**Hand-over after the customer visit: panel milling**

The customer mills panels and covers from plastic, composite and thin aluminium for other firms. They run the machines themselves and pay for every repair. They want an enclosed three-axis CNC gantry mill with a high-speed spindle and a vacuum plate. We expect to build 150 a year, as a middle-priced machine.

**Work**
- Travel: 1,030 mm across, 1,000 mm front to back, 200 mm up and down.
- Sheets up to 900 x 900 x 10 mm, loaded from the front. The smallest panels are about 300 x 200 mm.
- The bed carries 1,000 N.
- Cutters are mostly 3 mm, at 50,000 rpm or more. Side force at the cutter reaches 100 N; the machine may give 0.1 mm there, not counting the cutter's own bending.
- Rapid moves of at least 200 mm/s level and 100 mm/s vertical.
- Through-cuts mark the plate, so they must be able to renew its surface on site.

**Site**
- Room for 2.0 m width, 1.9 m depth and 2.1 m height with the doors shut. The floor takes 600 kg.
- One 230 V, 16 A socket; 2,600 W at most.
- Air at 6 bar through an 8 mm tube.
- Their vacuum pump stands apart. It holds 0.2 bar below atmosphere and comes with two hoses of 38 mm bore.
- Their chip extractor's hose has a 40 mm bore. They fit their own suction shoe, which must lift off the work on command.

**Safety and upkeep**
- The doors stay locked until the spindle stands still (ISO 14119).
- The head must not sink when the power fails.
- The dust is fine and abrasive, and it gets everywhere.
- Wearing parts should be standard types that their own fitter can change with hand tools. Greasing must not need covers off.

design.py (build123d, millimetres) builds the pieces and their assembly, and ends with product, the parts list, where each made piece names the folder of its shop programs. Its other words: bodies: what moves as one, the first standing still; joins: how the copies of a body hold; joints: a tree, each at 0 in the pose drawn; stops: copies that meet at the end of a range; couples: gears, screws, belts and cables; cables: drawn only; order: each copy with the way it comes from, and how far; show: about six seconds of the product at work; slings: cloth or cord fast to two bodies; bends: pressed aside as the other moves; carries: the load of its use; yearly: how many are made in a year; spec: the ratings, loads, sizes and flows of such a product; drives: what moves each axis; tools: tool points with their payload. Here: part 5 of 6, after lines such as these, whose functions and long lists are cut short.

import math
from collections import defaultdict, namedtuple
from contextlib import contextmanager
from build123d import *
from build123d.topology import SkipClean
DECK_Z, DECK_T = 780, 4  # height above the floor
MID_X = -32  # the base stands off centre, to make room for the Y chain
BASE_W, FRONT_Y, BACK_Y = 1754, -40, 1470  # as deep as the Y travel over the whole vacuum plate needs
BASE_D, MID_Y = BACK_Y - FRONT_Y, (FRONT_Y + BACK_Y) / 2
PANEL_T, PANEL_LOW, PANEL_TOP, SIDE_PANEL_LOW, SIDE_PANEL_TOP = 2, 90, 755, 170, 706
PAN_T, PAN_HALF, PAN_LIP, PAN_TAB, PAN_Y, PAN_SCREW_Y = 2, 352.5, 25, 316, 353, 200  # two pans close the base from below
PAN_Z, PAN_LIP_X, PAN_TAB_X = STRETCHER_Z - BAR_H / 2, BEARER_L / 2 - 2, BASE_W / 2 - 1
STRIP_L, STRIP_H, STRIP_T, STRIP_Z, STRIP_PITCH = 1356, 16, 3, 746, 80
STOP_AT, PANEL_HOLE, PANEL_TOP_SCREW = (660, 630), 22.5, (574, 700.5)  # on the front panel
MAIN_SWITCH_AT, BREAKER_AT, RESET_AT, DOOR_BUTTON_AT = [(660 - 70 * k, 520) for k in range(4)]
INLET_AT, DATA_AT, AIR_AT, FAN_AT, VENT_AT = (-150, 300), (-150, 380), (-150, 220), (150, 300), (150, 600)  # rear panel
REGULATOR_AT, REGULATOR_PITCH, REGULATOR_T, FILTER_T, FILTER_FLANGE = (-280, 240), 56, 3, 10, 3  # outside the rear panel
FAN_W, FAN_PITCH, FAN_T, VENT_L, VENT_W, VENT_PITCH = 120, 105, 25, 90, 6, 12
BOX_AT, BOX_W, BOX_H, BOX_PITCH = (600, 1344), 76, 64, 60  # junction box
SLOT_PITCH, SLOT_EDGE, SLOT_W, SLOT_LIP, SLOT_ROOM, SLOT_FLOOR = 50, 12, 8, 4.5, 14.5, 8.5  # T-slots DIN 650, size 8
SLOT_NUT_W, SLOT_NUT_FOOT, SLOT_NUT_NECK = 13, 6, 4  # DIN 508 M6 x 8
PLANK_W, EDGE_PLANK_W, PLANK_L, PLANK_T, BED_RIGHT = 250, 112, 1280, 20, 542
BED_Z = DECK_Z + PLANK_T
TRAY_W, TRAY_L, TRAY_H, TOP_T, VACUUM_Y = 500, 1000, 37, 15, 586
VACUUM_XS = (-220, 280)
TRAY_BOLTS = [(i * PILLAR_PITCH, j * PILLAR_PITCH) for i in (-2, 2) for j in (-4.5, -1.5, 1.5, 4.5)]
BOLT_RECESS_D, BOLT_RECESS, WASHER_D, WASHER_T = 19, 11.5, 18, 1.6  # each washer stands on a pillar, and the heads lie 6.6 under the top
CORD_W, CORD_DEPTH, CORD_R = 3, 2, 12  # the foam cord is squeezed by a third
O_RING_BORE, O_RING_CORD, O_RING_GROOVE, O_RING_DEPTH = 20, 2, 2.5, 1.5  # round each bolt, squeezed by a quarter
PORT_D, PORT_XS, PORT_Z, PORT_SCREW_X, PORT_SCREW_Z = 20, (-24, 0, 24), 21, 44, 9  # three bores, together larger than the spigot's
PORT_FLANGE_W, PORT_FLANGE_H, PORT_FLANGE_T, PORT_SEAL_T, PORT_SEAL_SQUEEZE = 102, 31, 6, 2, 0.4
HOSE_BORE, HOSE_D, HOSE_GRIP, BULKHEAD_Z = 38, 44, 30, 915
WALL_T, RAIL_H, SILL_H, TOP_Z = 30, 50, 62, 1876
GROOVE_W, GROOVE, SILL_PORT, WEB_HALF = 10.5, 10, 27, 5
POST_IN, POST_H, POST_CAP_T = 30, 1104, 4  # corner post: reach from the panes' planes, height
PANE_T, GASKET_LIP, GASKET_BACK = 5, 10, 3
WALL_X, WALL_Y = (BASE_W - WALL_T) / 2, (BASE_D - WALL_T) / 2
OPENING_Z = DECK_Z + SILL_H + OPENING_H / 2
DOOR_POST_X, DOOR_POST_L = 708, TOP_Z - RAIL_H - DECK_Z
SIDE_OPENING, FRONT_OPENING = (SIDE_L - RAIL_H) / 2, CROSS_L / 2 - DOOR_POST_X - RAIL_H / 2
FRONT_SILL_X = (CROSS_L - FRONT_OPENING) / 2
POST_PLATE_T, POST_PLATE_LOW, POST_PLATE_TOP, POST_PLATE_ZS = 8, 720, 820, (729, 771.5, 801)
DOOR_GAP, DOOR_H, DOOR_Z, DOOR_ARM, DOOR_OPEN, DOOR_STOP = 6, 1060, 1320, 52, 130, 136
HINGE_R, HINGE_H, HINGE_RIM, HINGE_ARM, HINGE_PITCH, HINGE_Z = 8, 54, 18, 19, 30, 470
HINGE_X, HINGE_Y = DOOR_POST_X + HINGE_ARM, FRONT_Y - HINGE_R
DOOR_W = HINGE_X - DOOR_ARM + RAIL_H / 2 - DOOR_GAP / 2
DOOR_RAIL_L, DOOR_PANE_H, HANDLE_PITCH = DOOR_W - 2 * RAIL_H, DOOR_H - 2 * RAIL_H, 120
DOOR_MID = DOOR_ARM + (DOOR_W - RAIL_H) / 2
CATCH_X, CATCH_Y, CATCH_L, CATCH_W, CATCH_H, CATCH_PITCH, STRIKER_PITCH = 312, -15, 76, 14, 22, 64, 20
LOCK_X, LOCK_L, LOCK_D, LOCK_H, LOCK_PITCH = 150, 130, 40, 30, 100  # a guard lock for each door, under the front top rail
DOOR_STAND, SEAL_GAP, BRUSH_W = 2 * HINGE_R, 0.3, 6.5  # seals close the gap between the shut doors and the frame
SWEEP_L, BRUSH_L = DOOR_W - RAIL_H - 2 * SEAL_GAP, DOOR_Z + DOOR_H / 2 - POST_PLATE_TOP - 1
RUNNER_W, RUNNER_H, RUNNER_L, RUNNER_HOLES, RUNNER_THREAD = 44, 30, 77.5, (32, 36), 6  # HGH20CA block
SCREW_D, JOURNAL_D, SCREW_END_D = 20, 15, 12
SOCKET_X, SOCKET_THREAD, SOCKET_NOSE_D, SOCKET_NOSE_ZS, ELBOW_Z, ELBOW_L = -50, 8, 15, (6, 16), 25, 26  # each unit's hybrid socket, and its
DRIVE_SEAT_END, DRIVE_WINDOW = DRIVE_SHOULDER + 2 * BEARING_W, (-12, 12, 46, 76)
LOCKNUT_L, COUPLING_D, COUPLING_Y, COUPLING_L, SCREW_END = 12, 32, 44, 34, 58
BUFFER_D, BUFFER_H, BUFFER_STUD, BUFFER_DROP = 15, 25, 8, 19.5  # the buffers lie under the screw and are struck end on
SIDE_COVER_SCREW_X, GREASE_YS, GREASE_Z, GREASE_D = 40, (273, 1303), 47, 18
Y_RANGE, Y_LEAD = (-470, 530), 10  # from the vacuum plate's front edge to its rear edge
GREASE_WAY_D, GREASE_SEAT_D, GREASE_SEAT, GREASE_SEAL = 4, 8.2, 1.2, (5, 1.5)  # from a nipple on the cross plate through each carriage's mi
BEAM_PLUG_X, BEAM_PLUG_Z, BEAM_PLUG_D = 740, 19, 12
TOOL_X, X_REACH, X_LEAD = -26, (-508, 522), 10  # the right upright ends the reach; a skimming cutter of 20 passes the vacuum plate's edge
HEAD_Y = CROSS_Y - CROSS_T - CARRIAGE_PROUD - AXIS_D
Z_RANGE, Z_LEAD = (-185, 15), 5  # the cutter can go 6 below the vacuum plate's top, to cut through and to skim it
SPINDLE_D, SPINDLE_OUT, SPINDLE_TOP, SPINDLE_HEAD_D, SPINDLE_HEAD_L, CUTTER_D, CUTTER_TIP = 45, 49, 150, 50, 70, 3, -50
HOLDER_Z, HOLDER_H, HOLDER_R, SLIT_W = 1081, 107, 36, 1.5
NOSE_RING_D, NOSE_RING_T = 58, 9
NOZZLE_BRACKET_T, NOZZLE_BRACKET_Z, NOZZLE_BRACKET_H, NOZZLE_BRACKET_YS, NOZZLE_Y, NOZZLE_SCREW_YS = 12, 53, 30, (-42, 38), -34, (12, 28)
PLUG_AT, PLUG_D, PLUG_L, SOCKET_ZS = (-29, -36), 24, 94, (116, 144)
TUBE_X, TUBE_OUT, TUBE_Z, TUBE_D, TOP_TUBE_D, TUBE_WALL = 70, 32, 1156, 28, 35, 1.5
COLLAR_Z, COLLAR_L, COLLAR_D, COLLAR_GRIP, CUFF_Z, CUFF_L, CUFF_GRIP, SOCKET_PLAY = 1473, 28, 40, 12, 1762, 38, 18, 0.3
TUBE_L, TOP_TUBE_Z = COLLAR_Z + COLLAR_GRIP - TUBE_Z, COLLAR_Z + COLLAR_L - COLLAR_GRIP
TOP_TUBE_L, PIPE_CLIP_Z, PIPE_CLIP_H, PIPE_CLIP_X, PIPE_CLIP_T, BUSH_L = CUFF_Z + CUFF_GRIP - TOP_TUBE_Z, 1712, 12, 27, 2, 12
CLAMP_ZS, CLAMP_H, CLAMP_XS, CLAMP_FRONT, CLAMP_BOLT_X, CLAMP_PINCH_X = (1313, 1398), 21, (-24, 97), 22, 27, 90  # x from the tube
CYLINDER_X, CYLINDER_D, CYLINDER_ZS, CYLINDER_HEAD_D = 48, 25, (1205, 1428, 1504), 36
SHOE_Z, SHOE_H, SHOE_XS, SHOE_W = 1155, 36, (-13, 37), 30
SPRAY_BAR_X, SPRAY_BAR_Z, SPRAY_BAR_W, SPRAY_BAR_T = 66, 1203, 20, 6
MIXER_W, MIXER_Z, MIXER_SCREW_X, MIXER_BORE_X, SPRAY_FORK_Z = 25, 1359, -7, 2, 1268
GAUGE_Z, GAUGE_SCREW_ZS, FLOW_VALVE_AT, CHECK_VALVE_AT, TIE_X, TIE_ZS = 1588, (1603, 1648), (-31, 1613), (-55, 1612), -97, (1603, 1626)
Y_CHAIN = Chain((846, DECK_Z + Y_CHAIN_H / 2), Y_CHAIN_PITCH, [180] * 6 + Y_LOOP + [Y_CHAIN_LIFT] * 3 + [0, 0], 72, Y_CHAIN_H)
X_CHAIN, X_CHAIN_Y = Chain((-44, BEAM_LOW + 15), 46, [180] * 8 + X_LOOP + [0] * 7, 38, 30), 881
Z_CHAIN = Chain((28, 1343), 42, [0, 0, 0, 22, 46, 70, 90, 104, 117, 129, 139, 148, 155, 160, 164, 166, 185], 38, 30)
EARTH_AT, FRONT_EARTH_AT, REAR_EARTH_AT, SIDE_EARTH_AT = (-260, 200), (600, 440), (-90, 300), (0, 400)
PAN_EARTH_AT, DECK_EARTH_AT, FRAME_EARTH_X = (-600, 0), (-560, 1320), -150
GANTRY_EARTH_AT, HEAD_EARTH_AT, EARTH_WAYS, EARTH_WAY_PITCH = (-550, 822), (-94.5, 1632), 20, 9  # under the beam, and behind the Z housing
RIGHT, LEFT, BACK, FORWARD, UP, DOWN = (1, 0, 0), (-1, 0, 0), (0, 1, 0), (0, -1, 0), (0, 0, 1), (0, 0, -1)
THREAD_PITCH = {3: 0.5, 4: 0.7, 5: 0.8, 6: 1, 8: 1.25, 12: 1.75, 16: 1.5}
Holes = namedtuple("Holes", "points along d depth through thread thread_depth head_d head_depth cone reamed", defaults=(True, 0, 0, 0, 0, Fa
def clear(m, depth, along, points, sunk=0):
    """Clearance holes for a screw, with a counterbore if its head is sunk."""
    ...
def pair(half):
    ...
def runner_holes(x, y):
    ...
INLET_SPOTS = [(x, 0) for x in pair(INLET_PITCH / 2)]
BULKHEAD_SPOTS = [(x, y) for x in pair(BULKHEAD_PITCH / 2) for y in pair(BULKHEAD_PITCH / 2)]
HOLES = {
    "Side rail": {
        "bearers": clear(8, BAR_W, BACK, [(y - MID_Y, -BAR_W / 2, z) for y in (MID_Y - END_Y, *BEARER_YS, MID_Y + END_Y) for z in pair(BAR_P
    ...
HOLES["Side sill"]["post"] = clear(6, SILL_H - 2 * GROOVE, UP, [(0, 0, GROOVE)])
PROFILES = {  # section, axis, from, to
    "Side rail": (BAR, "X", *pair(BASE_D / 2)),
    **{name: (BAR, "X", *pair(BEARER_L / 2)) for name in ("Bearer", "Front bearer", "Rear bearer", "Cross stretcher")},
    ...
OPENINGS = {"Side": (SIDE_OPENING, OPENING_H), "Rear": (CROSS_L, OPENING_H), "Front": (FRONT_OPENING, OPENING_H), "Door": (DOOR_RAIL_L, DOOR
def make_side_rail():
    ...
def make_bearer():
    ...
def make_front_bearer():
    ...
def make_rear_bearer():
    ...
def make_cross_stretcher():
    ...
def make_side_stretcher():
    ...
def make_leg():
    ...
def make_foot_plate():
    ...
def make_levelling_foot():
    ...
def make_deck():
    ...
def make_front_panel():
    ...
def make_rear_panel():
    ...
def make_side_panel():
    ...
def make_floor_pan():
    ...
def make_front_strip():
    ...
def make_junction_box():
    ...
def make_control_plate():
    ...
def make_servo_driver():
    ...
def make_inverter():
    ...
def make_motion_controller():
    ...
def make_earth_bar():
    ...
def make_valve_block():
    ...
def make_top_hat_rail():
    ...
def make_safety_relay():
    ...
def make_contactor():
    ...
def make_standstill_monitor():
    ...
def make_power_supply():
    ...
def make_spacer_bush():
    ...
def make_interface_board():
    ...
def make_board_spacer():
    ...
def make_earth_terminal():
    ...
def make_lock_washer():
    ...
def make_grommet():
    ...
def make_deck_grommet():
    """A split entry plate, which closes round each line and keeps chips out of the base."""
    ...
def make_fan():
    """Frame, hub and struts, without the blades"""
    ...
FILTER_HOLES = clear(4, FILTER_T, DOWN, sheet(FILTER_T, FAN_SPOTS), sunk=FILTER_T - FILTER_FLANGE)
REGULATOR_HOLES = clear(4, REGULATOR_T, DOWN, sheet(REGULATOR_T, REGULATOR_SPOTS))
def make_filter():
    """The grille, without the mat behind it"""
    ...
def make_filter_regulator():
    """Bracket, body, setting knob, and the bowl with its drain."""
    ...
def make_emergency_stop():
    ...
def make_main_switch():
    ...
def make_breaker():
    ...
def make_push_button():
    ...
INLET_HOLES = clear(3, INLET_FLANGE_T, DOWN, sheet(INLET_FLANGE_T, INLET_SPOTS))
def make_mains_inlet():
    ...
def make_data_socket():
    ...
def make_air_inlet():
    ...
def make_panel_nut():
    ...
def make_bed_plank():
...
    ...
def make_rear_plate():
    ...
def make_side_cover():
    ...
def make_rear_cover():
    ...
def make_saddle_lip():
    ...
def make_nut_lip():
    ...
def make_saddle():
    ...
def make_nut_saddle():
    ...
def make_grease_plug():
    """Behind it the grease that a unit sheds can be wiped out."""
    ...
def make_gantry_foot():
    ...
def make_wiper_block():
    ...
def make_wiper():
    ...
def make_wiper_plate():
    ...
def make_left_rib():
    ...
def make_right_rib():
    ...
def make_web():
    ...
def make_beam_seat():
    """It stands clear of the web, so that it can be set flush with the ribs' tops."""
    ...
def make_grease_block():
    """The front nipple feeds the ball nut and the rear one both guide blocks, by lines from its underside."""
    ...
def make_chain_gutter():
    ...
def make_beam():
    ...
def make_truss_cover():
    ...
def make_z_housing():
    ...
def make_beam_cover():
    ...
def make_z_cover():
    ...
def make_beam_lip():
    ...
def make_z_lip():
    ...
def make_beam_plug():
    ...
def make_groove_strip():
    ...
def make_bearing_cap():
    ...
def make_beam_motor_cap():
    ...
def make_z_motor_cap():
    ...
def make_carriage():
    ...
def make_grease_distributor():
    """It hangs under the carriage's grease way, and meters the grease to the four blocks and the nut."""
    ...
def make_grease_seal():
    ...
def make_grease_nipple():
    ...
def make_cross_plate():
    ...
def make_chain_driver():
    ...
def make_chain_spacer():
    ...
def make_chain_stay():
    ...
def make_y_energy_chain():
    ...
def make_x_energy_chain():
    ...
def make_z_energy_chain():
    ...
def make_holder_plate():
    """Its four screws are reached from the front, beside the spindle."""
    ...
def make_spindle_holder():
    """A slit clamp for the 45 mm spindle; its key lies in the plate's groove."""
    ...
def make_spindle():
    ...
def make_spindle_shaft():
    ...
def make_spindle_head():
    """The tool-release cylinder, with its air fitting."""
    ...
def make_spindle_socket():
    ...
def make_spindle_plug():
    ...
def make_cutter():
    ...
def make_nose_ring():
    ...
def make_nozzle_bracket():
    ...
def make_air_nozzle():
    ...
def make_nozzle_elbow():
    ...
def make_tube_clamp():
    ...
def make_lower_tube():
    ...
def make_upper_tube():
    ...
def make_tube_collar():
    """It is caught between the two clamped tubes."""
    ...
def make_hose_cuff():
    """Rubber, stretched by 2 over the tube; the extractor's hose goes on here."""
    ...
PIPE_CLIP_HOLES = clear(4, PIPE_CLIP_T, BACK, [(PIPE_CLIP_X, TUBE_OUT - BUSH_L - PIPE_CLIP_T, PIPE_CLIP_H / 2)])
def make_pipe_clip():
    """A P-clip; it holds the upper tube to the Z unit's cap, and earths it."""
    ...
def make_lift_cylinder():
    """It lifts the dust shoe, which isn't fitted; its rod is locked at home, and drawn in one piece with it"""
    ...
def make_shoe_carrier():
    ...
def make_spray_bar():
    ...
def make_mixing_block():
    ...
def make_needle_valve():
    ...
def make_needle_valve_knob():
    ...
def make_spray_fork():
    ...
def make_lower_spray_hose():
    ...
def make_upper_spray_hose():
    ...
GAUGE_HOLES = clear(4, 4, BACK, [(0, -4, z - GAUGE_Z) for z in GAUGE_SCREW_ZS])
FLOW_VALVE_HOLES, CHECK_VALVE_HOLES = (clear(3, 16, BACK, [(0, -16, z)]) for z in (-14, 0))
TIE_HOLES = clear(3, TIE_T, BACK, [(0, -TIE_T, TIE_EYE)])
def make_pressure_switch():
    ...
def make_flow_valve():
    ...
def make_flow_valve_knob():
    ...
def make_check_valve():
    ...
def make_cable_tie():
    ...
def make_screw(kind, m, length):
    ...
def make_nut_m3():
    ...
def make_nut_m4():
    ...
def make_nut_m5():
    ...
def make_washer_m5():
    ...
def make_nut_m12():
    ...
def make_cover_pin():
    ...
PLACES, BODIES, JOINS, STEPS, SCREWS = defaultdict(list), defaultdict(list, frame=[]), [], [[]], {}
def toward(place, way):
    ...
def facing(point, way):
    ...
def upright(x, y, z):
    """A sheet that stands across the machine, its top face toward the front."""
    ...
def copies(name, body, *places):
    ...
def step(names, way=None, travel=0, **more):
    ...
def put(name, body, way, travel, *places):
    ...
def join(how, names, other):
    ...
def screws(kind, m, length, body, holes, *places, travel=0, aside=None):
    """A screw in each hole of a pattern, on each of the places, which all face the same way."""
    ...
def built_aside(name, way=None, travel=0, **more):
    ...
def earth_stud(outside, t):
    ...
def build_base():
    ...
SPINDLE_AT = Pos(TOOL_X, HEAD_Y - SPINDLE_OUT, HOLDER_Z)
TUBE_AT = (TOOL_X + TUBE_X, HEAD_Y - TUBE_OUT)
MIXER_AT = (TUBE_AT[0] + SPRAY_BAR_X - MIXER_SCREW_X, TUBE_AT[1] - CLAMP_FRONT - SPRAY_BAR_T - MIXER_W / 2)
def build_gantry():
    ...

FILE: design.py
def build_head():
    on_face = lambda x, z: Pos(TOOL_X + x, HEAD_Y, z)
    on_tube = lambda z, x=0, y=0: Pos(TUBE_AT[0] + x, TUBE_AT[1] + y, z)
    with built_aside("holder", FORWARD, 20):
        put("Holder plate", "head", None, 0, SPINDLE_AT)
        put("Spindle holder", "head", FORWARD, 20, SPINDLE_AT)
        screws("countersunk", 6, 20, "head", HOLES["Holder plate"]["holder"], SPINDLE_AT)
    screws("cap", 6, 20, "head", HOLES["Holder plate"]["housing"], SPINDLE_AT)
    parts = [copies(name, "head", SPINDLE_AT)[0] for name in ("Spindle", "Spindle head", "Spindle socket")]
    step(parts + copies("Spindle plug", "head", SPINDLE_AT * Pos(*PLUG_AT, SOCKET_ZS[1])) + copies("Spindle shaft", "spindle", SPINDLE_AT), UP, 150)
    screws("cap", 5, 20, "head", HOLES["Spindle holder"]["pinch"], SPINDLE_AT, travel=50)
    join("clamp", ["Spindle-1"], "Spindle holder-1")
    ring_at = SPINDLE_AT * Pos(0, 0, -NOSE_RING_T)
    put("Nose ring", "head", DOWN, 40, ring_at)
    screws("set", 4, 6, "head", Holes([(0, -SPINDLE_D / 2 - 5.99, NOSE_RING_T / 2)], BACK, 4, 6), ring_at)
    join("clamp", put("Cutter", "spindle", DOWN, 30, SPINDLE_AT * Pos(0, 0, CUTTER_TIP)), "Spindle shaft-1")  # by the spindle's sprung collet
    bracket = SPINDLE_AT * Pos(-HOLDER_R, 0, NOZZLE_BRACKET_Z)
    put("Nozzle bracket", "head", LEFT, 20, bracket)
    screws("cap", 4, 16, "head", HOLES["Nozzle bracket"]["screws"], bracket)
    put("Air nozzle", "head", DOWN, 20, bracket * Pos(-NOZZLE_BRACKET_T / 2, NOZZLE_Y, 0))
    put("Nozzle elbow", "head", UP, 8, bracket * Pos(-NOZZLE_BRACKET_T / 2, NOZZLE_Y, NOZZLE_BRACKET_H))

    for name, at, holes, size in (("Pressure switch", on_face(0, GAUGE_Z), GAUGE_HOLES, ("button", 4, 12)), ("Check valve", on_face(*CHECK_VALVE_AT), CHECK_VALVE_HOLES, ("cap", 3, 20))):
        put(name, "head", FORWARD, 20, at)
        screws(*size, "head", holes, at)
    step([copies(name, "head", on_face(*FLOW_VALVE_AT))[0] for name in ("Flow valve", "Flow valve knob")], FORWARD, 20)
    screws("cap", 3, 20, "head", FLOW_VALVE_HOLES, on_face(*FLOW_VALVE_AT))
    for z in TIE_ZS:
        put("Cable tie", "head", FORWARD, 20, on_face(TIE_X, z))
        screws("cap", 3, 10, "head", TIE_HOLES, on_face(TIE_X, z))

    clamps = [on_tube(z) for z in CLAMP_ZS]
    names = put("Tube clamp", "head", FORWARD, 30, *clamps)
    put("Lift cylinder", "head", UP, 260, on_tube(SHOE_Z + SHOE_H, CYLINDER_X))
    put("Shoe carrier", "head", DOWN, 20, on_tube(SHOE_Z, CYLINDER_X))
    put("Lower tube", "head", UP, 280, on_tube(TUBE_Z))
    screws("cap", 6, 55, "head", HOLES["Tube clamp"]["bolt"], *clamps)
    screws("cap", 5, 30, "head", HOLES["Tube clamp"]["pinch"], *clamps)
    join("clamp", names, "Lower tube-1")
    join("clamp", names, "Lift cylinder-1")
    put("Tube collar", "head", UP, 20, on_tube(COLLAR_Z))
    put("Upper tube", "head", UP, 20, on_tube(TOP_TUBE_Z))
    put("Spacer bush", "head", FORWARD, 60, facing((TUBE_AT[0] + PIPE_CLIP_X, HEAD_Y, PIPE_CLIP_Z + PIPE_CLIP_H / 2), FORWARD))
    join("clamp", put("Pipe clip", "head", UP, 80, on_tube(PIPE_CLIP_Z)), "Upper tube-1")
    screws("button", 4, 20, "head", PIPE_CLIP_HOLES, on_tube(PIPE_CLIP_Z))
    join("press", put("Hose cuff", "head", UP, 30, on_tube(CUFF_Z)), "Upper tube-1")

    bar, mixer = on_tube(SPRAY_BAR_Z, SPRAY_BAR_X, -CLAMP_FRONT), Pos(*MIXER_AT, MIXER_Z)
    fork = Pos(MIXER_AT[0] + MIXER_BORE_X, MIXER_AT[1], SPRAY_FORK_Z)
    put("Spray bar", "head", FORWARD, 20, bar)
    screws("button", 5, 12, "head", HOLES["Spray bar"]["screws"], bar)
    with built_aside("spray unit", FORWARD, 60):
        put("Mixing block", "head", None, 0, mixer)
        step([copies(name, "head", mixer * Pos(MIXER_BORE_X, 0, MIXER_W))[0] for name in ("Needle valve", "Needle valve knob")], UP, 20)
        put("Spray fork", "head", DOWN, 20, fork)
        put("Lower spray hose", "head", RIGHT, 10, fork)
        put("Upper spray hose", "head", LEFT, 10, fork)
    screws("cap", 4, 30, "head", HOLES["Mixing block"]["screws"], mixer)


def glazed(kind, body, at, name, way=UP, travel=1020):
    with built_aside(name, way, travel):
        put(f"{kind} pane", body, None, 0, at)
        step(copies(f"{kind} gasket", body, at), in_place="wound")


def door(side):
    """The right door is the left one upside down."""
    body, flip = "left door" if side < 0 else "right door", Rot(0, 90 + 90 * side, 0)
    hinge = Pos(MID_X + side * HINGE_X, HINGE_Y, DOOR_Z)
    shut, swung = hinge * flip, hinge * Rot(0, 0, side * DOOR_OPEN) * flip
    leaf = swung * Pos(0, -HINGE_R - WALL_T / 2, 0)
    along, inward = toward(leaf, RIGHT), toward(leaf, BACK)
    stiles = [leaf * Pos(x, 0, 0) for x in (DOOR_ARM, DOOR_ARM + DOOR_W - RAIL_H)]
    for z in pair(HINGE_Z):
        step(copies("Hinge post leaf", "frame", shut * Pos(0, 0, z)) + copies("Hinge door leaf", body, swung * Pos(0, 0, z)), FORWARD, 20)
        screws("countersunk", 5, 16, "frame", hinge_holes(1), shut * Pos(0, 0, z))
    with built_aside(body, along, 100):
        hinge_stile, = put("Hinge stile", body, None, 0, stiles[0])
        rails = put("Door rail", body, along, 20, *[leaf * Pos(DOOR_MID, 0, z) for z in pair((DOOR_H - RAIL_H) / 2)])
        screws("cap", 6, 55, body, HOLES["Hinge stile"]["rails"], stiles[0])
        glazed("Door", body, leaf * upright(DOOR_MID, 0, 0), f"{body} pane", along, DOOR_RAIL_L + 30)
        handle_stile, = put("Handle stile", body, along, 30, stiles[1])
        screws("cap", 6, 55, body, HOLES["Handle stile"]["rails"], stiles[1])
        join("glue", put("Meeting strip", body, along, 10, stiles[1] * Pos(RAIL_H / 2, 0, 0)), handle_stile)
        put("Door handle", body, toward(leaf, FORWARD), 20, stiles[1] * Pos(0, -WALL_T / 2, 0))
        screws("button", 5, 40, body, HOLES["Handle stile"]["handle"], stiles[1])
        on_rail = lambda x, level: swung * Pos(HINGE_X - x, -HINGE_R, 0) * flip * Plane((0, 0, level * (DOOR_H - RAIL_H) / 2), x_dir=LEFT, z_dir=BACK).location
        striker, tongue = on_rail(CATCH_X, -1), on_rail(LOCK_X, 1)
        put("Door striker", body, inward, 20, striker)
        screws("button", 5, 12, body, HOLES["Door striker"]["screws"], striker)
        put("Door tongue", body, inward, 20, tongue)
        screws("button", 4, 12, body, TONGUE_HOLES, tongue)
        for rail, way in zip(rails, pair(1)):
            sweep_at = swung * Pos(DOOR_MID + RAIL_H / 2, -HINGE_R, way * DOOR_H / 2) * Rot(0, 90 + 90 * way, 0)
            join("glue", put("Door sweep", body, toward(sweep_at, DOWN), 10, sweep_at), rail)
        brush_at = swung * Pos(DOOR_ARM + (RAIL_H - BRUSH_W) / 2, -HINGE_R, 0) * flip * Pos(0, 0, (DOOR_H - BRUSH_L) / 2)
        join("glue", put("Hinge brush", body, inward, 10, brush_at), hinge_stile)
    screws("countersunk", 5, 16, body, hinge_holes(-1), *[swung * Pos(0, 0, z) for z in pair(HINGE_Z)])


def build_enclosure():
    middle, top = Pos(MID_X, MID_Y, DECK_Z), TOP_Z - RAIL_H / 2 - DECK_Z
    box = Pos(*BOX_AT, DECK_Z)
    put("Junction box", "frame", UP, 30, box)
    screws("cap", 4, 12, "frame", clear(4, BOX_H, DOWN, [(a, a, BOX_H) for a in pair(BOX_PITCH / 2)], sunk=BOX_H - 8), box)
    catches = [Pos(MID_X + x, CATCH_Y, DECK_Z) for x in pair(CATCH_X)]
    put("Door catch", "frame", UP, 20, *catches)
    screws("cap", 4, 16, "frame", CATCH_HOLES, *catches)

    sides = [middle * Pos(x, 0, 0) * Rot(0, 0, 90) for x in pair(WALL_X)]
    rear, front = middle * Pos(0, WALL_Y, 0), middle * Pos(0, -WALL_Y, 0)
    corners = [middle * Pos(a * WALL_X, b * WALL_Y, 0) * Rot(0, 0, 90 * k) for k, (a, b) in enumerate(((-1, -1), (1, -1), (1, 1), (-1, 1)))]
    for k, wall in enumerate(sides):
        with built_aside(f"side sill {k}", UP, 30):
            put("Side sill", "frame", None, 0, wall)
            put("Mid post", "frame", UP, 20, wall * Pos(0, 0, SILL_H))
            screws("cap", 6, 70, "frame", HOLES["Side sill"]["post"], wall)
    screws("cap", 6, 45, "frame", HOLES["Side sill"]["bolts"], *sides, travel=SILL_H + 20)
    put("Rear sill", "frame", UP, 30, rear)
    screws("cap", 6, 45, "frame", HOLES["Rear sill"]["bolts"], rear, travel=SILL_H + 20)
    short_sills = [front * Pos(x, 0, 0) for x in pair(FRONT_SILL_X)]
    put("Front sill", "frame", UP, 30, *short_sills)
    screws("cap", 6, 45, "frame", HOLES["Front sill"]["bolts"], *short_sills, travel=SILL_H + 20)
    posts = put("Corner post", "frame", UP, 80, *corners)

    def bolt_corners(level):
        for corner in corners:
            for k in range(2):
                holes = HOLES["Corner post"][f"bolts {k}"]
                screws("cap", 6, 30, "frame", holes._replace(points=[holes.points[level]]), corner)

    bolt_corners(0)
    for side in pair(1):
        post, plate = front * Pos(side * DOOR_POST_X, 0, 0), upright(MID_X + side * DOOR_POST_X, FRONT_Y, POST_PLATE_LOW)
        put("Door post", "frame", UP, 80, post)
        screws("cap", 6, 55, "frame", clear(6, RAIL_H, (side, 0, 0), [(side * (GROOVE - RAIL_H / 2), 0, SILL_PORT)]), post)
        put("Post plate", "frame", FORWARD, 20, plate)
        screws("button", 5, 14, "frame", HOLES["Post plate"]["screws"], plate)

    level = OPENING_Z - DECK_Z
    for k, (wall, x) in enumerate((wall, x) for wall in sides for x in pair((SIDE_OPENING + RAIL_H) / 2)):
        glazed("Side", "frame", wall * upright(x, 0, level), f"side pane {k}")
    glazed("Rear", "frame", rear * upright(0, 0, level), "rear pane")
    for k, sill in enumerate(short_sills):
        glazed("Front", "frame", sill * upright(0, 0, level), f"front pane {k}")
    rails = [wall * Pos(0, 0, top) for wall in sides]
    header = front * Pos(0, 0, top)
    put("Side top rail", "frame", UP, 70, *rails)
    screws("cap", 6, 45, "frame", HOLES["Side top rail"]["post"], *rails)
    put("Rear top rail", "frame", UP, 70, rear * Pos(0, 0, top))
    put("Front top rail", "frame", UP, 70, header)
    screws("cap", 6, 45, "frame", HOLES["Front top rail"]["posts"], header)
    bolt_corners(1)
    for post, corner in zip(posts, corners):
        join("press", put("Post cap", "frame", UP, 20, corner * Pos(0, 0, POST_H)), post)  # by the ribs of its plug, which aren't drawn
    put("Door switch", "frame", DOWN, 20, *[header * Pos(x, 0, -RAIL_H / 2) for x in pair(LOCK_X)])
    screws("cap", 5, 40, "frame", HOLES["Front top rail"]["locks"], header)


def build_vacuum_plate():
    for x in VACUUM_XS:
        tray = Pos(x, VACUUM_Y, BED_Z)
        put("Slot nut", "frame", FORWARD, PLANK_L, *[tray * Pos(a, b, -SLOT_LIP) for a, b, _ in HOLES["Vacuum tray"]["bolts"].points])
    for x in VACUUM_XS:
        tray = Pos(x, VACUUM_Y, BED_Z)
        with built_aside(f"vacuum tray {x}", UP, 60):
            put("Vacuum tray", "frame", None, 0, tray)
            port = tray * Plane((0, TRAY_L / 2, PORT_Z), x_dir=LEFT, z_dir=BACK).location
            flange = port * Pos(0, 0, PORT_SEAL_T - PORT_SEAL_SQUEEZE)
            put("Spigot seal", "frame", BACK, 20, port)
            spigot, = put("Hose spigot", "frame", BACK, 20, flange)
            screws("button", 4, 16, "frame", HOLES["Hose spigot"]["screws"], flange)
            put("O ring", "frame", UP, 10, *[tray * Pos(*spot, TRAY_H - O_RING_DEPTH / 2) for spot in TRAY_BOLTS])
            put("Sealing cord", "frame", UP, 10, tray * Pos(0, 0, TRAY_H - CORD_DEPTH))
        top = tray * Pos(0, 0, TRAY_H)
        put("Vacuum top", "frame", UP, 20, top)
        put("Large washer", "frame", UP, 20, *[top * Pos(*spot, TOP_T - BOLT_RECESS) for spot in TRAY_BOLTS])
        screws("button", 6, 50, "frame", HOLES["Vacuum top"]["bolts"], top * Pos(0, 0, WASHER_T))
        wall = upright(x, MID_Y + WALL_Y - PANE_T / 2, BULKHEAD_Z)
        bulkhead, = put("Hose bulkhead", "frame", FORWARD, 45, wall)
        screws("button", 5, 20, "frame", HOLES["Hose bulkhead"]["bolts"], wall)
        for name, depth in (("Washer M5", PANE_T), ("Nut M5", PANE_T + 1)):
            put(name, "frame", BACK, 15, *[wall * facing((a, b, -depth), DOWN) for a, b in BULKHEAD_SPOTS])
        hose_at = Pos(x, HOSE_Y, HOSE_Z)
        clips = put("Hose clip", "frame", BACK, 40, hose_at * upright(0, 20, 0)) + put("Hose clip", "frame", FORWARD, 40, hose_at * upright(0, HOSE_RUN - 8, HOSE_RISE))
        hose, = step(copies("Vacuum hose", "frame", hose_at), in_place="threaded")  # it is bent, and pushed onto each spigot in turn
        join("press", [spigot, bulkhead], hose)  # pushed on without interference; the clips hold it
        join("clamp", clips, hose)


def close_base():
    front, rear = upright(MID_X, FRONT_Y, 0), upright(MID_X, BACK_Y + PANEL_T, 0)

    def panel_parts(panel, out, earth, parts):
        face = PANEL_T if out is UP else 0
        for name, spot in parts:
            at = panel * facing((*spot, face), out)
            put(name, "frame", toward(at, UP), 50, at)
            put("Panel nut", "frame", toward(at, DOWN), 50, at * facing((0, 0, -PANEL_T), DOWN))
        earth_stud(panel * facing((*earth, face), out), PANEL_T)

    for y in pair(PAN_Y):
        pan = Pos(MID_X, MID_Y + y, PAN_Z) * Rot(180, 0, 0)
        with built_aside(f"floor pan {y}", path=[[0, 0, -100], [0, -y, 0], [BASE_W + 20, 0, 0]]):  # in from the side, between the legs
            put("Floor pan", "frame", None, 0, pan)
            earth_stud(pan * Pos(*PAN_EARTH_AT, PAN_T), PAN_T)
        screws("button", 4, 8, "frame", HOLES["Floor pan"]["screws"], pan)
    with built_aside("front panel", FORWARD, 60):
        put("Front panel", "frame", None, 0, front)
        panel_parts(front, UP, FRONT_EARTH_AT, (("Emergency stop", STOP_AT), ("Main switch", MAIN_SWITCH_AT), ("Breaker", BREAKER_AT),
                                                ("Push button", RESET_AT), ("Push button", DOOR_BUTTON_AT)))
    screws("button", 4, 8, "frame", HOLES["Front panel"]["screws"], front)
    strip = front * Pos(0, STRIP_Z, PANEL_T)
    put("Front strip", "frame", FORWARD, 20, strip)
    screws("button", 4, 10, "frame", HOLES["Front strip"]["screws"], strip)
    with built_aside("rear panel", BACK, 60):
        put("Rear panel", "frame", None, 0, rear)
        panel_parts(rear, DOWN, REAR_EARTH_AT, (("Data socket", DATA_AT), ("Air inlet", AIR_AT)))
        inlet, fan = rear * Pos(*INLET_AT, 0) * Rot(180, 0, 0), rear * Pos(*FAN_AT, PANEL_T)
        put("Mains inlet", "frame", BACK, 50, inlet)
        screws("cap", 3, 10, "frame", INLET_HOLES, inlet)
        put("Nut M3", "frame", FORWARD, 50, *[inlet * facing((*spot, -PANEL_T), DOWN) for spot in INLET_SPOTS])
        put("Fan", "frame", FORWARD, 20, fan)
        for name, spot, holes, length, inside in (("Filter", FAN_AT, FILTER_HOLES, 40, FAN_T), ("Filter", VENT_AT, FILTER_HOLES, 12, 0), ("Filter regulator", REGULATOR_AT, REGULATOR_HOLES, 12, 0)):
            at = rear * Pos(*spot, 0) * Rot(0, 180, 0)
            put(name, "frame", BACK, 20, at)
            screws("button", 4, length, "frame", holes, at)
            put("Nut M4", "frame", FORWARD, 20, *[at * facing((x, y, -PANEL_T - inside), DOWN) for x, y, _ in holes.points])
    screws("button", 4, 8, "frame", HOLES["Rear panel"]["screws"], rear)
    for side in pair(1):
        panel = Plane((MID_X + side * BASE_W / 2, MID_Y, 0), x_dir=(0, side, 0), z_dir=(side, 0, 0)).location
        with built_aside(f"side panel {side}", (side, 0, 0), 30):
            put("Side panel", "frame", None, 0, panel)
            earth_stud(panel * Pos(*SIDE_EARTH_AT, PANEL_T), PANEL_T)
        screws("button", 4, 8, "frame", HOLES["Side panel"]["screws"], panel)


build_base()
build_gantry()
build_head()
build_enclosure()
build_vacuum_plate()
close_base()
door(-1)
door(1)


def placed(name, piece):
    return [place * piece for place in PLACES[name]]


def placed_screws(name):
    return placed(name, make_screw(*SCREWS[name]))


if __name__ == "__main__":
    assembly = Compound(children=[
        *placed("Side rail", make_side_rail()),  # Side rail
        *placed("Leg", make_leg()),  # Leg
        *placed("Side stretcher", make_side_stretcher()),  # Side stretcher
        *placed("Foot plate", make_foot_plate()),  # Foot plate
        *placed("Levelling foot", make_levelling_foot()),  # Levelling foot
        *placed("Nut M12", make_nut_m12()),  # Nut M12
        *placed("Bearer", make_bearer()),  # Bearer
        *placed("Front bearer", make_front_bearer()),  # Front bearer
        *placed("Rear bearer", make_rear_bearer()),  # Rear bearer
        *placed("Cross stretcher", make_cross_stretcher()),  # Cross stretcher
        *placed("Control plate", make_control_plate()),  # Control plate
        *placed("Servo driver", make_servo_driver()),  # Servo driver
        *placed("Inverter", make_inverter()),  # Inverter
        *placed("Motion controller", make_motion_controller()),  # Motion controller
        *placed("Earth bar", make_earth_bar()),  # Earth bar
        *placed("Valve block", make_valve_block()),  # Valve block
        *placed("Top hat rail", make_top_hat_rail()),  # Top hat rail
        *placed("Safety relay", make_safety_relay()),  # Safety relay
        *placed("Standstill monitor", make_standstill_monitor()),  # Standstill monitor
        *placed("Contactor", make_contactor()),  # Contactor
        *placed("Power supply", make_power_supply()),  # Power supply
        *placed("Spacer bush", make_spacer_bush()),  # Spacer bush
        *placed("Lock washer", make_lock_washer()),  # Lock washer
        *placed("Earth terminal", make_earth_terminal()),  # Earth terminal
        *placed("Board spacer", make_board_spacer()),  # Board spacer
        *placed("Interface board", make_interface_board()),  # Interface board
        *placed("Deck", make_deck()),  # Deck
        *placed("Grommet", make_grommet()),  # Grommet
        *placed("Deck grommet", make_deck_grommet()),  # Deck grommet
        *placed("Bed plank", make_bed_plank()),  # Bed plank
        *placed("Edge plank", make_edge_plank()),  # Edge plank
        *placed("Side housing", make_side_housing()),  # Side housing
        *placed("Unit socket", make_unit_socket()),  # Unit socket
        *placed("Unit plug", make_unit_plug()),  # Unit plug
        *placed("Stop block", make_stop_block()),  # Stop block
        *placed("Buffer", make_buffer()),  # Buffer
        *placed("Limit switch", make_limit_switch()),  # Limit switch
        *placed("Long rail seat", make_long_rail_seat()),  # Long rail seat
        *placed("Long guide rail", make_long_guide_rail()),  # Long guide rail
        *placed("Guide block", make_guide_block()),  # Guide block
        *placed("Drive seat", make_drive_seat()),  # Drive seat
        *placed("Y ball screw", make_y_ball_screw()),  # Y ball screw
        *placed("Ball nut 10", make_ball_nut_10()),  # Ball nut 10
        *placed("Nut housing", make_nut_housing()),  # Nut housing
        *placed("Drive block", make_drive_block()),  # Drive block
        *placed("Dowel pin", make_dowel_pin()),  # Dowel pin
        *placed("Fixed bearing outer", make_fixed_bearing_outer()),  # Fixed bearing outer
        *placed("Fixed bearing inner", make_fixed_bearing_inner()),  # Fixed bearing inner
        *placed("Bearing retainer", make_bearing_retainer()),  # Bearing retainer
        *placed("Locknut", make_locknut()),  # Locknut
        *placed("Coupling", make_coupling()),  # Coupling
        *placed("Servo", make_servo()),  # Servo
        *placed("Servo shaft", make_servo_shaft()),  # Servo shaft
        *placed("Motor plug", make_motor_plug()),  # Motor plug
        *placed("End bearing outer", make_end_bearing_outer()),  # End bearing outer
        *placed("End bearing inner", make_end_bearing_inner()),  # End bearing inner
        *placed("Saddle", make_saddle()),  # Saddle
        *placed("Nut saddle", make_nut_saddle()),  # Nut saddle
        *placed("Saddle lip", make_saddle_lip()),  # Saddle lip

        *placed("Nut lip", make_nut_lip()),  # Nut lip
        *placed("Front plate", make_front_plate()),  # Front plate
        *placed("Rear plate", make_rear_plate()),  # Rear plate
        *placed("Side cover", make_side_cover()),  # Side cover
        *placed("Rear cover", make_rear_cover()),  # Rear cover
        *placed("Grease plug", make_grease_plug()),  # Grease plug
        *placed("Gantry foot", make_gantry_foot()),  # Gantry foot
        *placed("Grease block", make_grease_block()),  # Grease block
        *placed("Web", make_web()),  # Web
        *placed("Beam seat", make_beam_seat()),  # Beam seat
        *placed("Left rib", make_left_rib()),  # Left rib
        *placed("Right rib", make_right_rib()),  # Right rib
        *placed("Wiper block", make_wiper_block()),  # Wiper block
        *placed("Wiper", make_wiper()),  # Wiper
        *placed("Wiper plate", make_wiper_plate()),  # Wiper plate
        *placed("Beam", make_beam()),  # Beam
        *placed("X ball screw", make_x_ball_screw()),  # X ball screw
        *placed("Carriage", make_carriage()),  # Carriage
        *placed("Grease distributor", make_grease_distributor()),  # Grease distributor
        *placed("Grease seal", make_grease_seal()),  # Grease seal
        *placed("Beam motor cap", make_beam_motor_cap()),  # Beam motor cap
        *placed("Cover pin", make_cover_pin()),  # Cover pin
        *placed("Beam cover", make_beam_cover()),  # Beam cover
        *placed("Beam lip", make_beam_lip()),  # Beam lip
        *placed("Bearing cap", make_bearing_cap()),  # Bearing cap
        *placed("Beam plug", make_beam_plug()),  # Beam plug
        *placed("Truss cover", make_truss_cover()),  # Truss cover
        *placed("Chain gutter", make_chain_gutter()),  # Chain gutter
        *placed("Cable tie", make_cable_tie()),  # Cable tie
        *placed("Nut M3", make_nut_m3()),  # Nut M3
        *placed("Z housing", make_z_housing()),  # Z housing
        *placed("Groove strip", make_groove_strip()),  # Groove strip
        *placed("Short rail seat", make_short_rail_seat()),  # Short rail seat
        *placed("Short guide rail", make_short_guide_rail()),  # Short guide rail
        *placed("Z ball screw", make_z_ball_screw()),  # Z ball screw
        *placed("Ball nut 5", make_ball_nut_5()),  # Ball nut 5
        *placed("Brake servo", make_brake_servo()),  # Brake servo
        *placed("Brake servo shaft", make_brake_servo_shaft()),  # Brake servo shaft
        *placed("Z motor cap", make_z_motor_cap()),  # Z motor cap
        *placed("Z cover", make_z_cover()),  # Z cover
        *placed("Z lip", make_z_lip()),  # Z lip
        *placed("Cross plate", make_cross_plate()),  # Cross plate
        *placed("Grease nipple", make_grease_nipple()),  # Grease nipple
        *placed("Chain driver", make_chain_driver()),  # Chain driver
        *placed("Y energy chain", make_y_energy_chain()),  # Y energy chain
        *placed("X energy chain", make_x_energy_chain()),  # X energy chain
        *placed("Nut M4", make_nut_m4()),  # Nut M4
        *placed("Chain spacer", make_chain_spacer()),  # Chain spacer
        *placed("Chain stay", make_chain_stay()),  # Chain stay
        *placed("Z energy chain", make_z_energy_chain()),  # Z energy chain
        *placed("Holder plate", make_holder_plate()),  # Holder plate
        *placed("Spindle holder", make_spindle_holder()),  # Spindle holder
        *placed("Spindle", make_spindle()),  # Spindle
        *placed("Spindle head", make_spindle_head()),  # Spindle head
        *placed("Spindle socket", make_spindle_socket()),  # Spindle socket
        *placed("Spindle plug", make_spindle_plug()),  # Spindle plug
        *placed("Spindle shaft", make_spindle_shaft()),  # Spindle shaft
        *placed("Nose ring", make_nose_ring()),  # Nose ring
        *placed("Cutter", make_cutter()),  # Cutter
        *placed("Nozzle bracket", make_nozzle_bracket()),  # Nozzle bracket
        *placed("Air nozzle", make_air_nozzle()),  # Air nozzle
        *placed("Nozzle elbow", make_nozzle_elbow()),  # Nozzle elbow
        *placed("Pressure switch", make_pressure_switch()),  # Pressure switch
        *placed("Check valve", make_check_valve()),  # Check valve
        *placed("Flow valve", make_flow_valve()),  # Flow valve
        *placed("Flow valve knob", make_flow_valve_knob()),  # Flow valve knob
        *placed("Tube clamp", make_tube_clamp()),  # Tube clamp
        *placed("Lift cylinder", make_lift_cylinder()),  # Lift cylinder
        *placed("Shoe carrier", make_shoe_carrier()),  # Shoe carrier
        *placed("Lower tube", make_lower_tube()),  # Lower tube
        *placed("Tube collar", make_tube_collar()),  # Tube collar
        *placed("Upper tube", make_upper_tube()),  # Upper tube
        *placed("Pipe clip", make_pipe_clip()),  # Pipe clip
        *placed("Hose cuff", make_hose_cuff()),  # Hose cuff
        *placed("Spray bar", make_spray_bar()),  # Spray bar
        *placed("Mixing block", make_mixing_block()),  # Mixing block
        *placed("Needle valve", make_needle_valve()),  # Needle valve
        *placed("Needle valve knob", make_needle_valve_knob()),  # Needle valve knob
        *placed("Spray fork", make_spray_fork()),  # Spray fork
        *placed("Lower spray hose", make_lower_spray_hose()),  # Lower spray hose
        *placed("Upper spray hose", make_upper_spray_hose()),  # Upper spray hose
        *placed("Junction box", make_junction_box()),  # Junction box
        *placed("Door catch", make_door_catch()),  # Door catch
        *placed("Side sill", make_side_sill()),  # Side sill
        *placed("Mid post", make_mid_post()),  # Mid post
        *placed("Rear sill", make_rear_sill()),  # Rear sill
        *placed("Front sill", make_front_sill()),  # Front sill
        *placed("Corner post", make_corner_post()),  # Corner post
        *placed("Door post", make_door_post()),  # Door post
        *placed("Post plate", make_post_plate()),  # Post plate
        *placed("Side pane", make_side_pane()),  # Side pane
        *placed("Side gasket", make_side_gasket()),  # Side gasket
        *placed("Rear pane", make_rear_pane()),  # Rear pane
        *placed("Rear gasket", make_rear_gasket()),  # Rear gasket
        *placed("Front pane", make_front_pane()),  # Front pane
        *placed("Front gasket", make_front_gasket()),  # Front gasket
        *placed("Side top rail", make_side_top_rail()),  # Side top rail
        *placed("Rear top rail", make_rear_top_rail()),  # Rear top rail
        *placed("Front top rail", make_front_top_rail()),  # Front top rail
        *placed("Post cap", make_post_cap()),  # Post cap
        *placed("Door switch", make_door_switch()),  # Door switch
        *placed("Slot nut", make_slot_nut()),  # Slot nut
        *placed("Vacuum tray", make_vacuum_tray()),  # Vacuum tray
        *placed("Spigot seal", make_spigot_seal()),  # Spigot seal
        *placed("Hose spigot", make_hose_spigot()),  # Hose spigot
        *placed("O ring", make_o_ring()),  # O ring
        *placed("Sealing cord", make_sealing_cord()),  # Sealing cord
        *placed("Vacuum top", make_vacuum_top()),  # Vacuum top
        *placed("Large washer", make_large_washer()),  # Large washer
        *placed("Hose bulkhead", make_hose_bulkhead()),  # Hose bulkhead
        *placed("Washer M5", make_washer_m5()),  # Washer M5
        *placed("Nut M5", make_nut_m5()),  # Nut M5
        *placed("Hose clip", make_hose_clip()),  # Hose clip
        *placed("Vacuum hose", make_vacuum_hose()),  # Vacuum hose
        *placed("Floor pan", make_floor_pan()),  # Floor pan
        *placed("Front panel", make_front_panel()),  # Front panel
        *placed("Emergency stop", make_emergency_stop()),  # Emergency stop
        *placed("Panel nut", make_panel_nut()),  # Panel nut
        *placed("Main switch", make_main_switch()),  # Main switch
        *placed("Breaker", make_breaker()),  # Breaker
        *placed("Push button", make_push_button()),  # Push button
        *placed("Front strip", make_front_strip()),  # Front strip
        *placed("Rear panel", make_rear_panel()),  # Rear panel
        *placed("Data socket", make_data_socket()),  # Data socket
        *placed("Air inlet", make_air_inlet()),  # Air inlet
        *placed("Mains inlet", make_mains_inlet()),  # Mains inlet
        *placed("Fan", make_fan()),  # Fan
        *placed("Filter", make_filter()),  # Filter
        *placed("Filter regulator", make_filter_regulator()),  # Filter regulator
        *placed("Side panel", make_side_panel()),  # Side panel
        *placed("Hinge post leaf", make_hinge_post_leaf()),  # Hinge post leaf
        *placed("Hinge door leaf", make_hinge_door_leaf()),  # Hinge door leaf
        *placed("Hinge stile", make_hinge_stile()),  # Hinge stile
        *placed("Door rail", make_door_rail()),  # Door rail
        *placed("Door pane", make_door_pane()),  # Door pane
        *placed("Door gasket", make_door_gasket()),  # Door gasket
        *placed("Handle stile", make_handle_stile()),  # Handle stile
        *placed("Meeting strip", make_meeting_strip()),  # Meeting strip
        *placed("Door handle", make_door_handle()),  # Door handle
        *placed("Door striker", make_door_striker()),  # Door striker
        *placed("Door tongue", make_door_tongue()),  # Door tongue
        *placed("Door sweep", make_door_sweep()),  # Door sweep
        *placed("Hinge brush", make_hinge_brush()),  # Hinge brush
        *placed_screws("Button screw M3x20"),  # Button screw M3x20
        *placed_screws("Button screw M4x6"),  # Button screw M4x6
        *placed_screws("Button screw M4x8"),  # Button screw M4x8
        *placed_screws("Button screw M4x10"),  # Button screw M4x10
        *placed_screws("Button screw M4x12"),  # Button screw M4x12
        *placed_screws("Button screw M4x16"),  # Button screw M4x16
        *placed_screws("Button screw M4x20"),  # Button screw M4x20
        *placed_screws("Button screw M4x25"),  # Button screw M4x25
        *placed_screws("Button screw M4x40"),  # Button screw M4x40
        *placed_screws("Button screw M5x10"),  # Button screw M5x10
        *placed_screws("Button screw M5x12"),  # Button screw M5x12
        *placed_screws("Button screw M5x14"),  # Button screw M5x14
        *placed_screws("Button screw M5x20"),  # Button screw M5x20
        *placed_screws("Button screw M5x40"),  # Button screw M5x40
        *placed_screws("Button screw M6x50"),  # Button screw M6x50
        *placed_screws("Button screw M8x25"),  # Button screw M8x25
        *placed_screws("Button screw M8x30"),  # Button screw M8x30
        *placed_screws("Button screw M8x60"),  # Button screw M8x60
        *placed_screws("Cap screw M3x10"),  # Cap screw M3x10
        *placed_screws("Cap screw M3x12"),  # Cap screw M3x12
        *placed_screws("Cap screw M3x20"),  # Cap screw M3x20
        *placed_screws("Cap screw M4x12"),  # Cap screw M4x12
        *placed_screws("Cap screw M4x16"),  # Cap screw M4x16
        *placed_screws("Cap screw M4x30"),  # Cap screw M4x30
        *placed_screws("Cap screw M4x35"),  # Cap screw M4x35
        *placed_screws("Cap screw M4x40"),  # Cap screw M4x40
        *placed_screws("Cap screw M5x12"),  # Cap screw M5x12
        *placed_screws("Cap screw M5x16"),  # Cap screw M5x16
        *placed_screws("Cap screw M5x20"),  # Cap screw M5x20
        *placed_screws("Cap screw M5x25"),  # Cap screw M5x25
        *placed_screws("Cap screw M5x30"),  # Cap screw M5x30
        *placed_screws("Cap screw M5x40"),  # Cap screw M5x40
        *placed_screws("Cap screw M5x65"),  # Cap screw M5x65
        *placed_screws("Cap screw M6x20"),  # Cap screw M6x20
        *placed_screws("Cap screw M6x25"),  # Cap screw M6x25
        *placed_screws("Cap screw M6x30"),  # Cap screw M6x30
        *placed_screws("Cap screw M6x35"),  # Cap screw M6x35
        *placed_screws("Cap screw M6x45"),  # Cap screw M6x45
        *placed_screws("Cap screw M6x50"),  # Cap screw M6x50
        *placed_screws("Cap screw M6x55"),  # Cap screw M6x55
        *placed_screws("Cap screw M6x70"),  # Cap screw M6x70
        *placed_screws("Countersunk screw M3x8"),  # Countersunk screw M3x8
        *placed_screws("Countersunk screw M4x12"),  # Countersunk screw M4x12
        *placed_screws("Countersunk screw M5x16"),  # Countersunk screw M5x16
        *placed_screws("Countersunk screw M6x20"),  # Countersunk screw M6x20
        *placed_screws("Countersunk screw M6x25"),  # Countersunk screw M6x25
        *placed_screws("Set screw M4x6"),  # Set screw M4x6
    ])


# ---------------------------------------------------------------- What each piece is
def folder(name):
    return name.lower().replace(" ", "_")


def made(material, finish, *names):
    return {name: {"folder": folder(name), "material": material, "finish": finish} for name in names}


def bought(title, material, finish, grams=None, **more):
    return {"bought": title, "material": material, "finish": finish, **({"grams": grams} if grams else {}), **more}


def thread(male, d, start, end, pitch=None):
    return {"male": male, "d": d, "pitch": pitch or THREAD_PITCH[d], "from": list(start), "to": list(end)}


def threads_in(holes):
    return [thread(False, holes.thread, p, Vector(p) + Vector(holes.along) * holes.thread_depth) for p in holes.points]


SILVER, BLACK, BLUE, GREY = "aluminium", "#17181b anodised", "#16246e anodised", "#70747a paint"
BLACK_PAINT, BLACK_PLASTIC, GREY_PLASTIC = "#17181b paint", "#17181b plastic", "#8d8f90 plastic"
GUIDE = "profile rail guide size 20 (HGR20 rail, HGH20CA blocks)"
SERVO = "AC servo motor 400 W, 1.27 N m, 2.8 A, 17-bit multi-turn absolute encoder"
BRAKE_SERVO = f"{SERVO}, 24 V spring brake"
SPINDLE = "high-frequency spindle motor 45 mm, 500 W, 90 V, 60000 rpm, pneumatic collet clamp, thermistor"
BALL_SCREW = "rolled ball screw 20 x {} with flanged nut, ends machined"
LOCKNUT_THREAD = [thread(True, JOURNAL_D, (0, DRIVE_SEAT_END, 0), (0, DRIVE_SEAT_END + LOCKNUT_L + 1, 0), 1)]
PANEL_THREAD = [thread(True, 22, (0, 0, 0), (0, 0, -14), 1.5)]
PIECES = {
    **made("aluminium 6063-T6", SILVER, *PROFILES),
    **made("aluminium 6061-T6", SILVER, "Foot plate", "Post plate", "Front plate", "Rear plate", "Saddle", "Nut saddle", "Drive block", "Stop block", "Nut housing", "Gantry foot", "Wiper block",
           "Left rib", "Right rib", "Web", "Carriage", "Holder plate", "Nose ring", "Spray bar", "Mixing block"),
    **made("aluminium 6061-T6", BLACK, "Bearing cap", "Beam motor cap", "Z motor cap", "Cross plate", "Chain spacer", "Shoe carrier"),
    **made("aluminium 6061-T6", BLUE, "Spindle holder", "Nozzle bracket"),
    **made("aluminium 6061-T6", "#45494e anodised", "Tube clamp"),
    **made("aluminium 5052-H32", SILVER, "Deck", "Control plate", "Floor pan", "Chain gutter", "Wiper plate"),
    **made("aluminium 5052-H32", GREY, "Front panel", "Rear panel", "Side panel"),
    **made("aluminium 5052-H32", "#4a4c4f paint", "Front strip"),
    **made("stainless steel 304", "stainless steel", "Side cover", "Rear cover", "Chain driver", "Lower tube", "Upper tube", "Bearing retainer", "Door striker"),
    **made("mild steel S235", BLACK_PAINT, "Chain stay"),
    **made("acetal (POM)", "#e4e1d8 plastic", "Vacuum tray", "Vacuum top"),
    **made("PA12", "#e4e1d8 plastic", "Hose spigot"),
    **made("acetal (POM)", BLACK_PLASTIC, "Tube collar"),
    **made("PA12", BLACK_PLASTIC, "Hose bulkhead"),
    **made("rubber NBR", "black rubber", "Wiper", "Spigot seal"),
    **made("PC", "clear", *[f"{kind} pane" for kind in OPENINGS]),
    **made("FR4", "green", "Interface board"),
    **made("aluminium 6061-T6", SILVER, "Beam seat"),
    **made("aluminium 5052-H32", SILVER, "Truss cover"),
    **{f"{kind} gasket": bought("EPDM U glazing gasket for 5 mm panes, cut to length", "rubber EPDM", "black rubber") for kind in OPENINGS},
    **{name: bought("NBR dust lip, cut to length", "rubber NBR", finish) for name, finish in (("Beam lip", "black rubber"), ("Z lip", "black rubber"), ("Saddle lip", "#c4c6c6 plastic"), ("Nut lip", "#c4c6c6 plastic"))},
    "Groove strip": bought("groove cover strip 22 x 2, cut to length", "PVC", BLACK_PLASTIC),
    "Sealing cord": bought("EPDM foam cord 3 x 3", "foam", "black rubber"),
    "O ring": {"bought": f"ORING {O_RING_BORE}x{O_RING_CORD}"},
    "Grease seal": {"bought": "ORING {}x{}".format(*GREASE_SEAL)},
    "Large washer": bought("large washer ISO 7093 M6, 6.4 x 18 x 1.6", "steel", "zinc steel"),
    **{name: bought("metal-filled epoxy resin for guideway seats, cast in place", "resin", "#55585c plastic") for name in ("Long rail seat", "Short rail seat", "Drive seat")},
    "Hose cuff": bought("EPDM hose cuff for a 35 mm tube", "rubber EPDM", "black rubber"),
    "Vacuum hose": bought("suction hose 38 x 44", "TPU", "#7d7866 plastic"),
    "Hose clip": bought("worm-drive hose clip 32-50", "stainless steel", "stainless steel"),
    "Pipe clip": bought("P-clip DIN 3016, 35 x 12", "stainless steel", "stainless steel"),
    "Spacer bush": bought("spacer 8 x 4.3 x 12", "brass", "nickel"),
    "Levelling foot": bought("levelling foot 60, M12", "steel", "zinc steel", threads=[thread(True, 12, (0, 0, 22), (0, 0, 72))]),
    "Slot nut": bought("T-slot nut DIN 508 M6 x 8", "steel", "blackened steel", threads=[thread(False, 6, (0, 0, SLOT_NUT_NECK), (0, 0, -SLOT_NUT_FOOT))]),
    "Post cap": bought("profile end cap 45 with a ribbed plug", "PA6", BLACK_PLASTIC),
    **{name: bought(f"blanking plug {d}", "LDPE", BLACK_PLASTIC) for name, d in (("Grease plug", GREASE_D), ("Beam plug", BEAM_PLUG_D))},
    "Grease distributor": bought("grease distributor with five metered outlets and a sealed inlet", "brass", "brass"),
    "Grease nipple": bought("grease nipple DIN 71412 A M8", "steel", "zinc steel", threads=[thread(True, 8, (0, 0, 0), (0, 0, -5.5))]),
    "Grease block": bought("grease distributor with two nipples", "brass", "#4c463c paint"),
    "Junction box": bought("aluminium junction box 76 x 76 with terminals and gland", "aluminium", "#b9bab6 paint", 280),
    **{name: bought("door hinge 54, zinc", "zinc", BLACK_PAINT) for name in ("Hinge post leaf", "Hinge door leaf")},
    "Door catch": bought("double ball catch 76, adjustable to 40 N", "brass", "nickel"),
    "Door handle": bought("bar handle 120", "aluminium", BLACK, threads=[thread(False, 5, (0, 0, z), (0, -13, z)) for z in pair(HANDLE_PITCH / 2)]),
    "Door switch": bought("guard lock ISO 14119, 1000 N, locked by spring, released by a 24 V 0.3 A solenoid, two channels, with escape release", "PBT-GF30", "#d8b21e plastic", 300,
                          threads=threads_in(LOCK_THREADS)),
    "Door tongue": bought("actuator tongue for a guard lock", "stainless steel", "stainless steel"),
    **{name: bought(f"self-adhesive {kind}, cut to length", "rubber EPDM", "black rubber")
       for name, kind in (("Door sweep", "EPDM door sweep"), ("Hinge brush", "EPDM fin seal"), ("Meeting strip", "EPDM groove seal"))},
    "Long guide rail": bought(GUIDE, "steel", "steel", 2900),
    "Short guide rail": bought(GUIDE, "steel", "steel", 1060),
    "Guide block": bought(GUIDE, "steel", "steel", 300, threads=[thread(False, 5, (x, y, RUNNER_H), (x, y, RUNNER_H - RUNNER_THREAD)) for x, y in runner_holes(0, 0)]),
    "Y ball screw": bought(BALL_SCREW.format(Y_LEAD), "steel", "steel", 2600, threads=LOCKNUT_THREAD),
    "X ball screw": bought(BALL_SCREW.format(X_LEAD), "steel", "steel", 3200, threads=LOCKNUT_THREAD),
    "Z ball screw": bought(BALL_SCREW.format(Z_LEAD), "steel", "steel", 980, threads=LOCKNUT_THREAD),
    **{f"Ball nut {lead}": bought(BALL_SCREW.format(lead), "steel", "steel", 350) for lead in (X_LEAD, Z_LEAD)},
    **{f"Fixed bearing {part}": bought("angular contact ball bearing pair 7002 DB, 15 x 32 x 18", "steel", "steel") for part in ("outer", "inner")},
    **{f"End bearing {part}": {"bought": "BEARING 6002"} for part in ("outer", "inner")},
    "Locknut": bought("self-locking bearing locknut M15x1", "steel", "blackened steel", threads=[thread(False, JOURNAL_D, (0, 0, 0), (0, 0, LOCKNUT_L), 1)]),
    "Coupling": bought("bellows shaft coupling 32 x 34 with clamp hubs, bores 12 and 14, 5 N m", "aluminium", SILVER, 55),
    "Servo": bought(SERVO, "steel", BLACK_PAINT, 1150, threads=threads_in(MOTOR_PLUG_THREAD)),
    "Servo shaft": bought(SERVO, "steel", "steel", 85),
    "Brake servo": bought(BRAKE_SERVO, "steel", BLACK_PAINT, 1600, threads=threads_in(MOTOR_PLUG_THREAD)),
    "Brake servo shaft": bought(BRAKE_SERVO, "steel", "steel", 85),
    "Buffer": bought("polyurethane buffer 15 x 25, 90 Shore A, with M4 stud", "TPU", "black rubber", threads=[thread(True, 4, (0, 0, 0), (0, 0, -BUFFER_STUD))]),
    "Limit switch": bought("inductive proximity switch 24 V, PNP, normally closed, senses all metals at 3 mm", "PBT-GF30", "#e07a1f plastic"),
    **{f"{axis} energy chain": bought(f"energy chain {chain.width} x {chain.height}, pitch {chain.pitch}, bend radius 100, {ends} end brackets with strain relief", "PA6", BLACK_PLASTIC, flexible=True)
       for axis, chain, ends in (("X", X_CHAIN, "fixed"), ("Y", Y_CHAIN, "fixed"), ("Z", Z_CHAIN, "pivoting"))},
    "Spindle": bought(SPINDLE, "steel", "stainless steel", 1900),
    "Spindle shaft": bought(SPINDLE, "steel", "steel", 190),
    "Spindle head": bought(SPINDLE, "aluminium", BLUE, 400),
    "Spindle socket": bought(SPINDLE, "aluminium", BLUE, 120),
    "Spindle plug": bought(SPINDLE, "brass", "nickel", 190),
    "Cutter": bought("carbide single-flute cutter 3 x 38", "steel", "steel"),
    "Air nozzle": bought("air nozzle M6", "stainless steel", "stainless steel", threads=[thread(True, 6, (0, 0, 0), (0, 0, 9))]),
    "Nozzle elbow": bought("push-in swivel elbow M6 for 6 mm tube", "brass", "nickel", threads=[thread(True, 6, (0, 0, 0), (0, 0, -6))]),
    "Lift cylinder": bought("double-acting round air cylinder 20 x 150 with end lock", "aluminium", "#26272a paint", 480, threads=[thread(True, 8, (0, 0, 0), (0, 0, -12))]),
    "Needle valve": bought("needle valve for blast air, M8", "brass", "nickel", threads=[thread(True, 8, (0, 0, 0), (0, 0, -8))]),
    "Needle valve knob": bought("needle valve for blast air, M8", "PA6", BLACK_PLASTIC),
    "Spray fork": bought("Y fitting on an M8 pipe", "brass", "nickel", threads=[thread(True, 8, (0, 0, MIXER_Z - SPRAY_FORK_Z), (0, 0, MIXER_Z - SPRAY_FORK_Z + 8))]
                         + [thread(False, 6, (8.5 * s, 0, -2), (s, 0, -2)) for s in pair(1)]),
    **{name: bought("jointed coolant hose 1/4 inch with nozzle", "acetal (POM)", GREY_PLASTIC, threads=[thread(True, 6, (3 * s, 0, -2), (9 * s, 0, -2))])
       for name, s in (("Lower spray hose", 1), ("Upper spray hose", -1))},
    "Pressure switch": bought("sealing-air pressure switch 24 V", "PBT-GF30", GREY_PLASTIC, 180),
    "Flow valve": bought("one-way flow valve for 6 mm tube", "PBT-GF30", BLACK_PLASTIC, threads=[thread(False, 5, (0, -16, 3), (0, -8, 3))]),
    "Flow valve knob": bought("one-way flow valve for 6 mm tube", "PBT-GF30", "#3f6fc4 plastic", threads=[thread(True, 5, (0, -16, 3), (0, -10, 3))]),
    "Check valve": bought("check valve for 6 mm tube", "PBT-GF30", "#141a33 plastic"),
    "Cable tie": bought("cable tie with screw eye", "PA6", BLACK_PLASTIC),
    "Motor plug": bought("keyed hybrid plug for a servo motor, side entry, 5 A", "PBT-GF30", BLACK_PLASTIC),
    "Unit socket": bought("keyed hybrid panel socket M15, 630 V 14 A with earth, rear thread M16", "brass", "nickel",
                          threads=[thread(True, 16, (0, 0, 0), (0, 0, -SOCKET_THREAD)), thread(True, SOCKET_NOSE_D, *[(0, 0, z) for z in SOCKET_NOSE_ZS], 1)]),
    "Unit plug": bought("keyed hybrid plug M15, angled, 630 V 14 A with earth", "brass", "nickel", 45, threads=[thread(False, SOCKET_NOSE_D, *[(0, 0, z) for z in SOCKET_NOSE_ZS], 1)]),
    "Servo driver": bought("servo driver 230 V 400 W, 2.8 A, 8.5 A peak, with 24 V logic supply and safe torque off", "PC", "#2b2d30 plastic", 900),
    "Inverter": bought("spindle power supply: frequency converter 230 V to 90 V, 1 kW, 1000 Hz, with safe torque off", "PC", "#55585c plastic", 1500),
    "Power supply": bought("rail power supply 230 V to 24 V 5 A, fused, short-circuit proof", "aluminium", "#2f7f8a paint", 600),
    "Motion controller": bought("four-axis motion controller 24 V 8 W", "aluminium", SILVER, 500),
    "Safety relay": bought("configurable safety relay 24 V, two channels, monitored reset, instant, delayed and guard-lock outputs", "PC", "#d8b21e plastic", 300),
    "Standstill monitor": bought("sensorless safe standstill monitor 24 V, two channels", "PC", "#d8b21e plastic", 180),
    "Contactor": bought("contactor 230 V 16 A, 24 V coil", "PA6", GREY_PLASTIC, 350),
    "Breaker": bought("panel circuit breaker 230 V 16 A, two poles, with reset button", "PA6", BLACK_PLASTIC, threads=PANEL_THREAD),
    "Push button": bought("push button 22 mm, 24 V", "PA6", "#3f6fc4 plastic", threads=PANEL_THREAD),
    "Valve block": bought("valve terminal with dump valve and four 24 V solenoid valves", "aluminium", SILVER, 800),
    "Filter regulator": bought("air filter regulator 6 bar with drain and bracket, for 8 mm tube", "aluminium", SILVER, 300),
    "Filter": bought("filter grille 120 with mat, IP54", "ABS", GREY_PLASTIC, 90),
    "Earth bar": bought(f"earth bar, {EARTH_WAYS} ways", "brass", "brass", 230),
    "Top hat rail": bought("top-hat rail EN 60715, 35 x 7.5, cut to length", "steel", "zinc steel"),
    "Earth terminal": bought("earth ring terminal M4", "copper", "nickel"),
    "Board spacer": bought("spacer 6 x 3.2 x 6", "PA6", "#e6e6e2 plastic"),
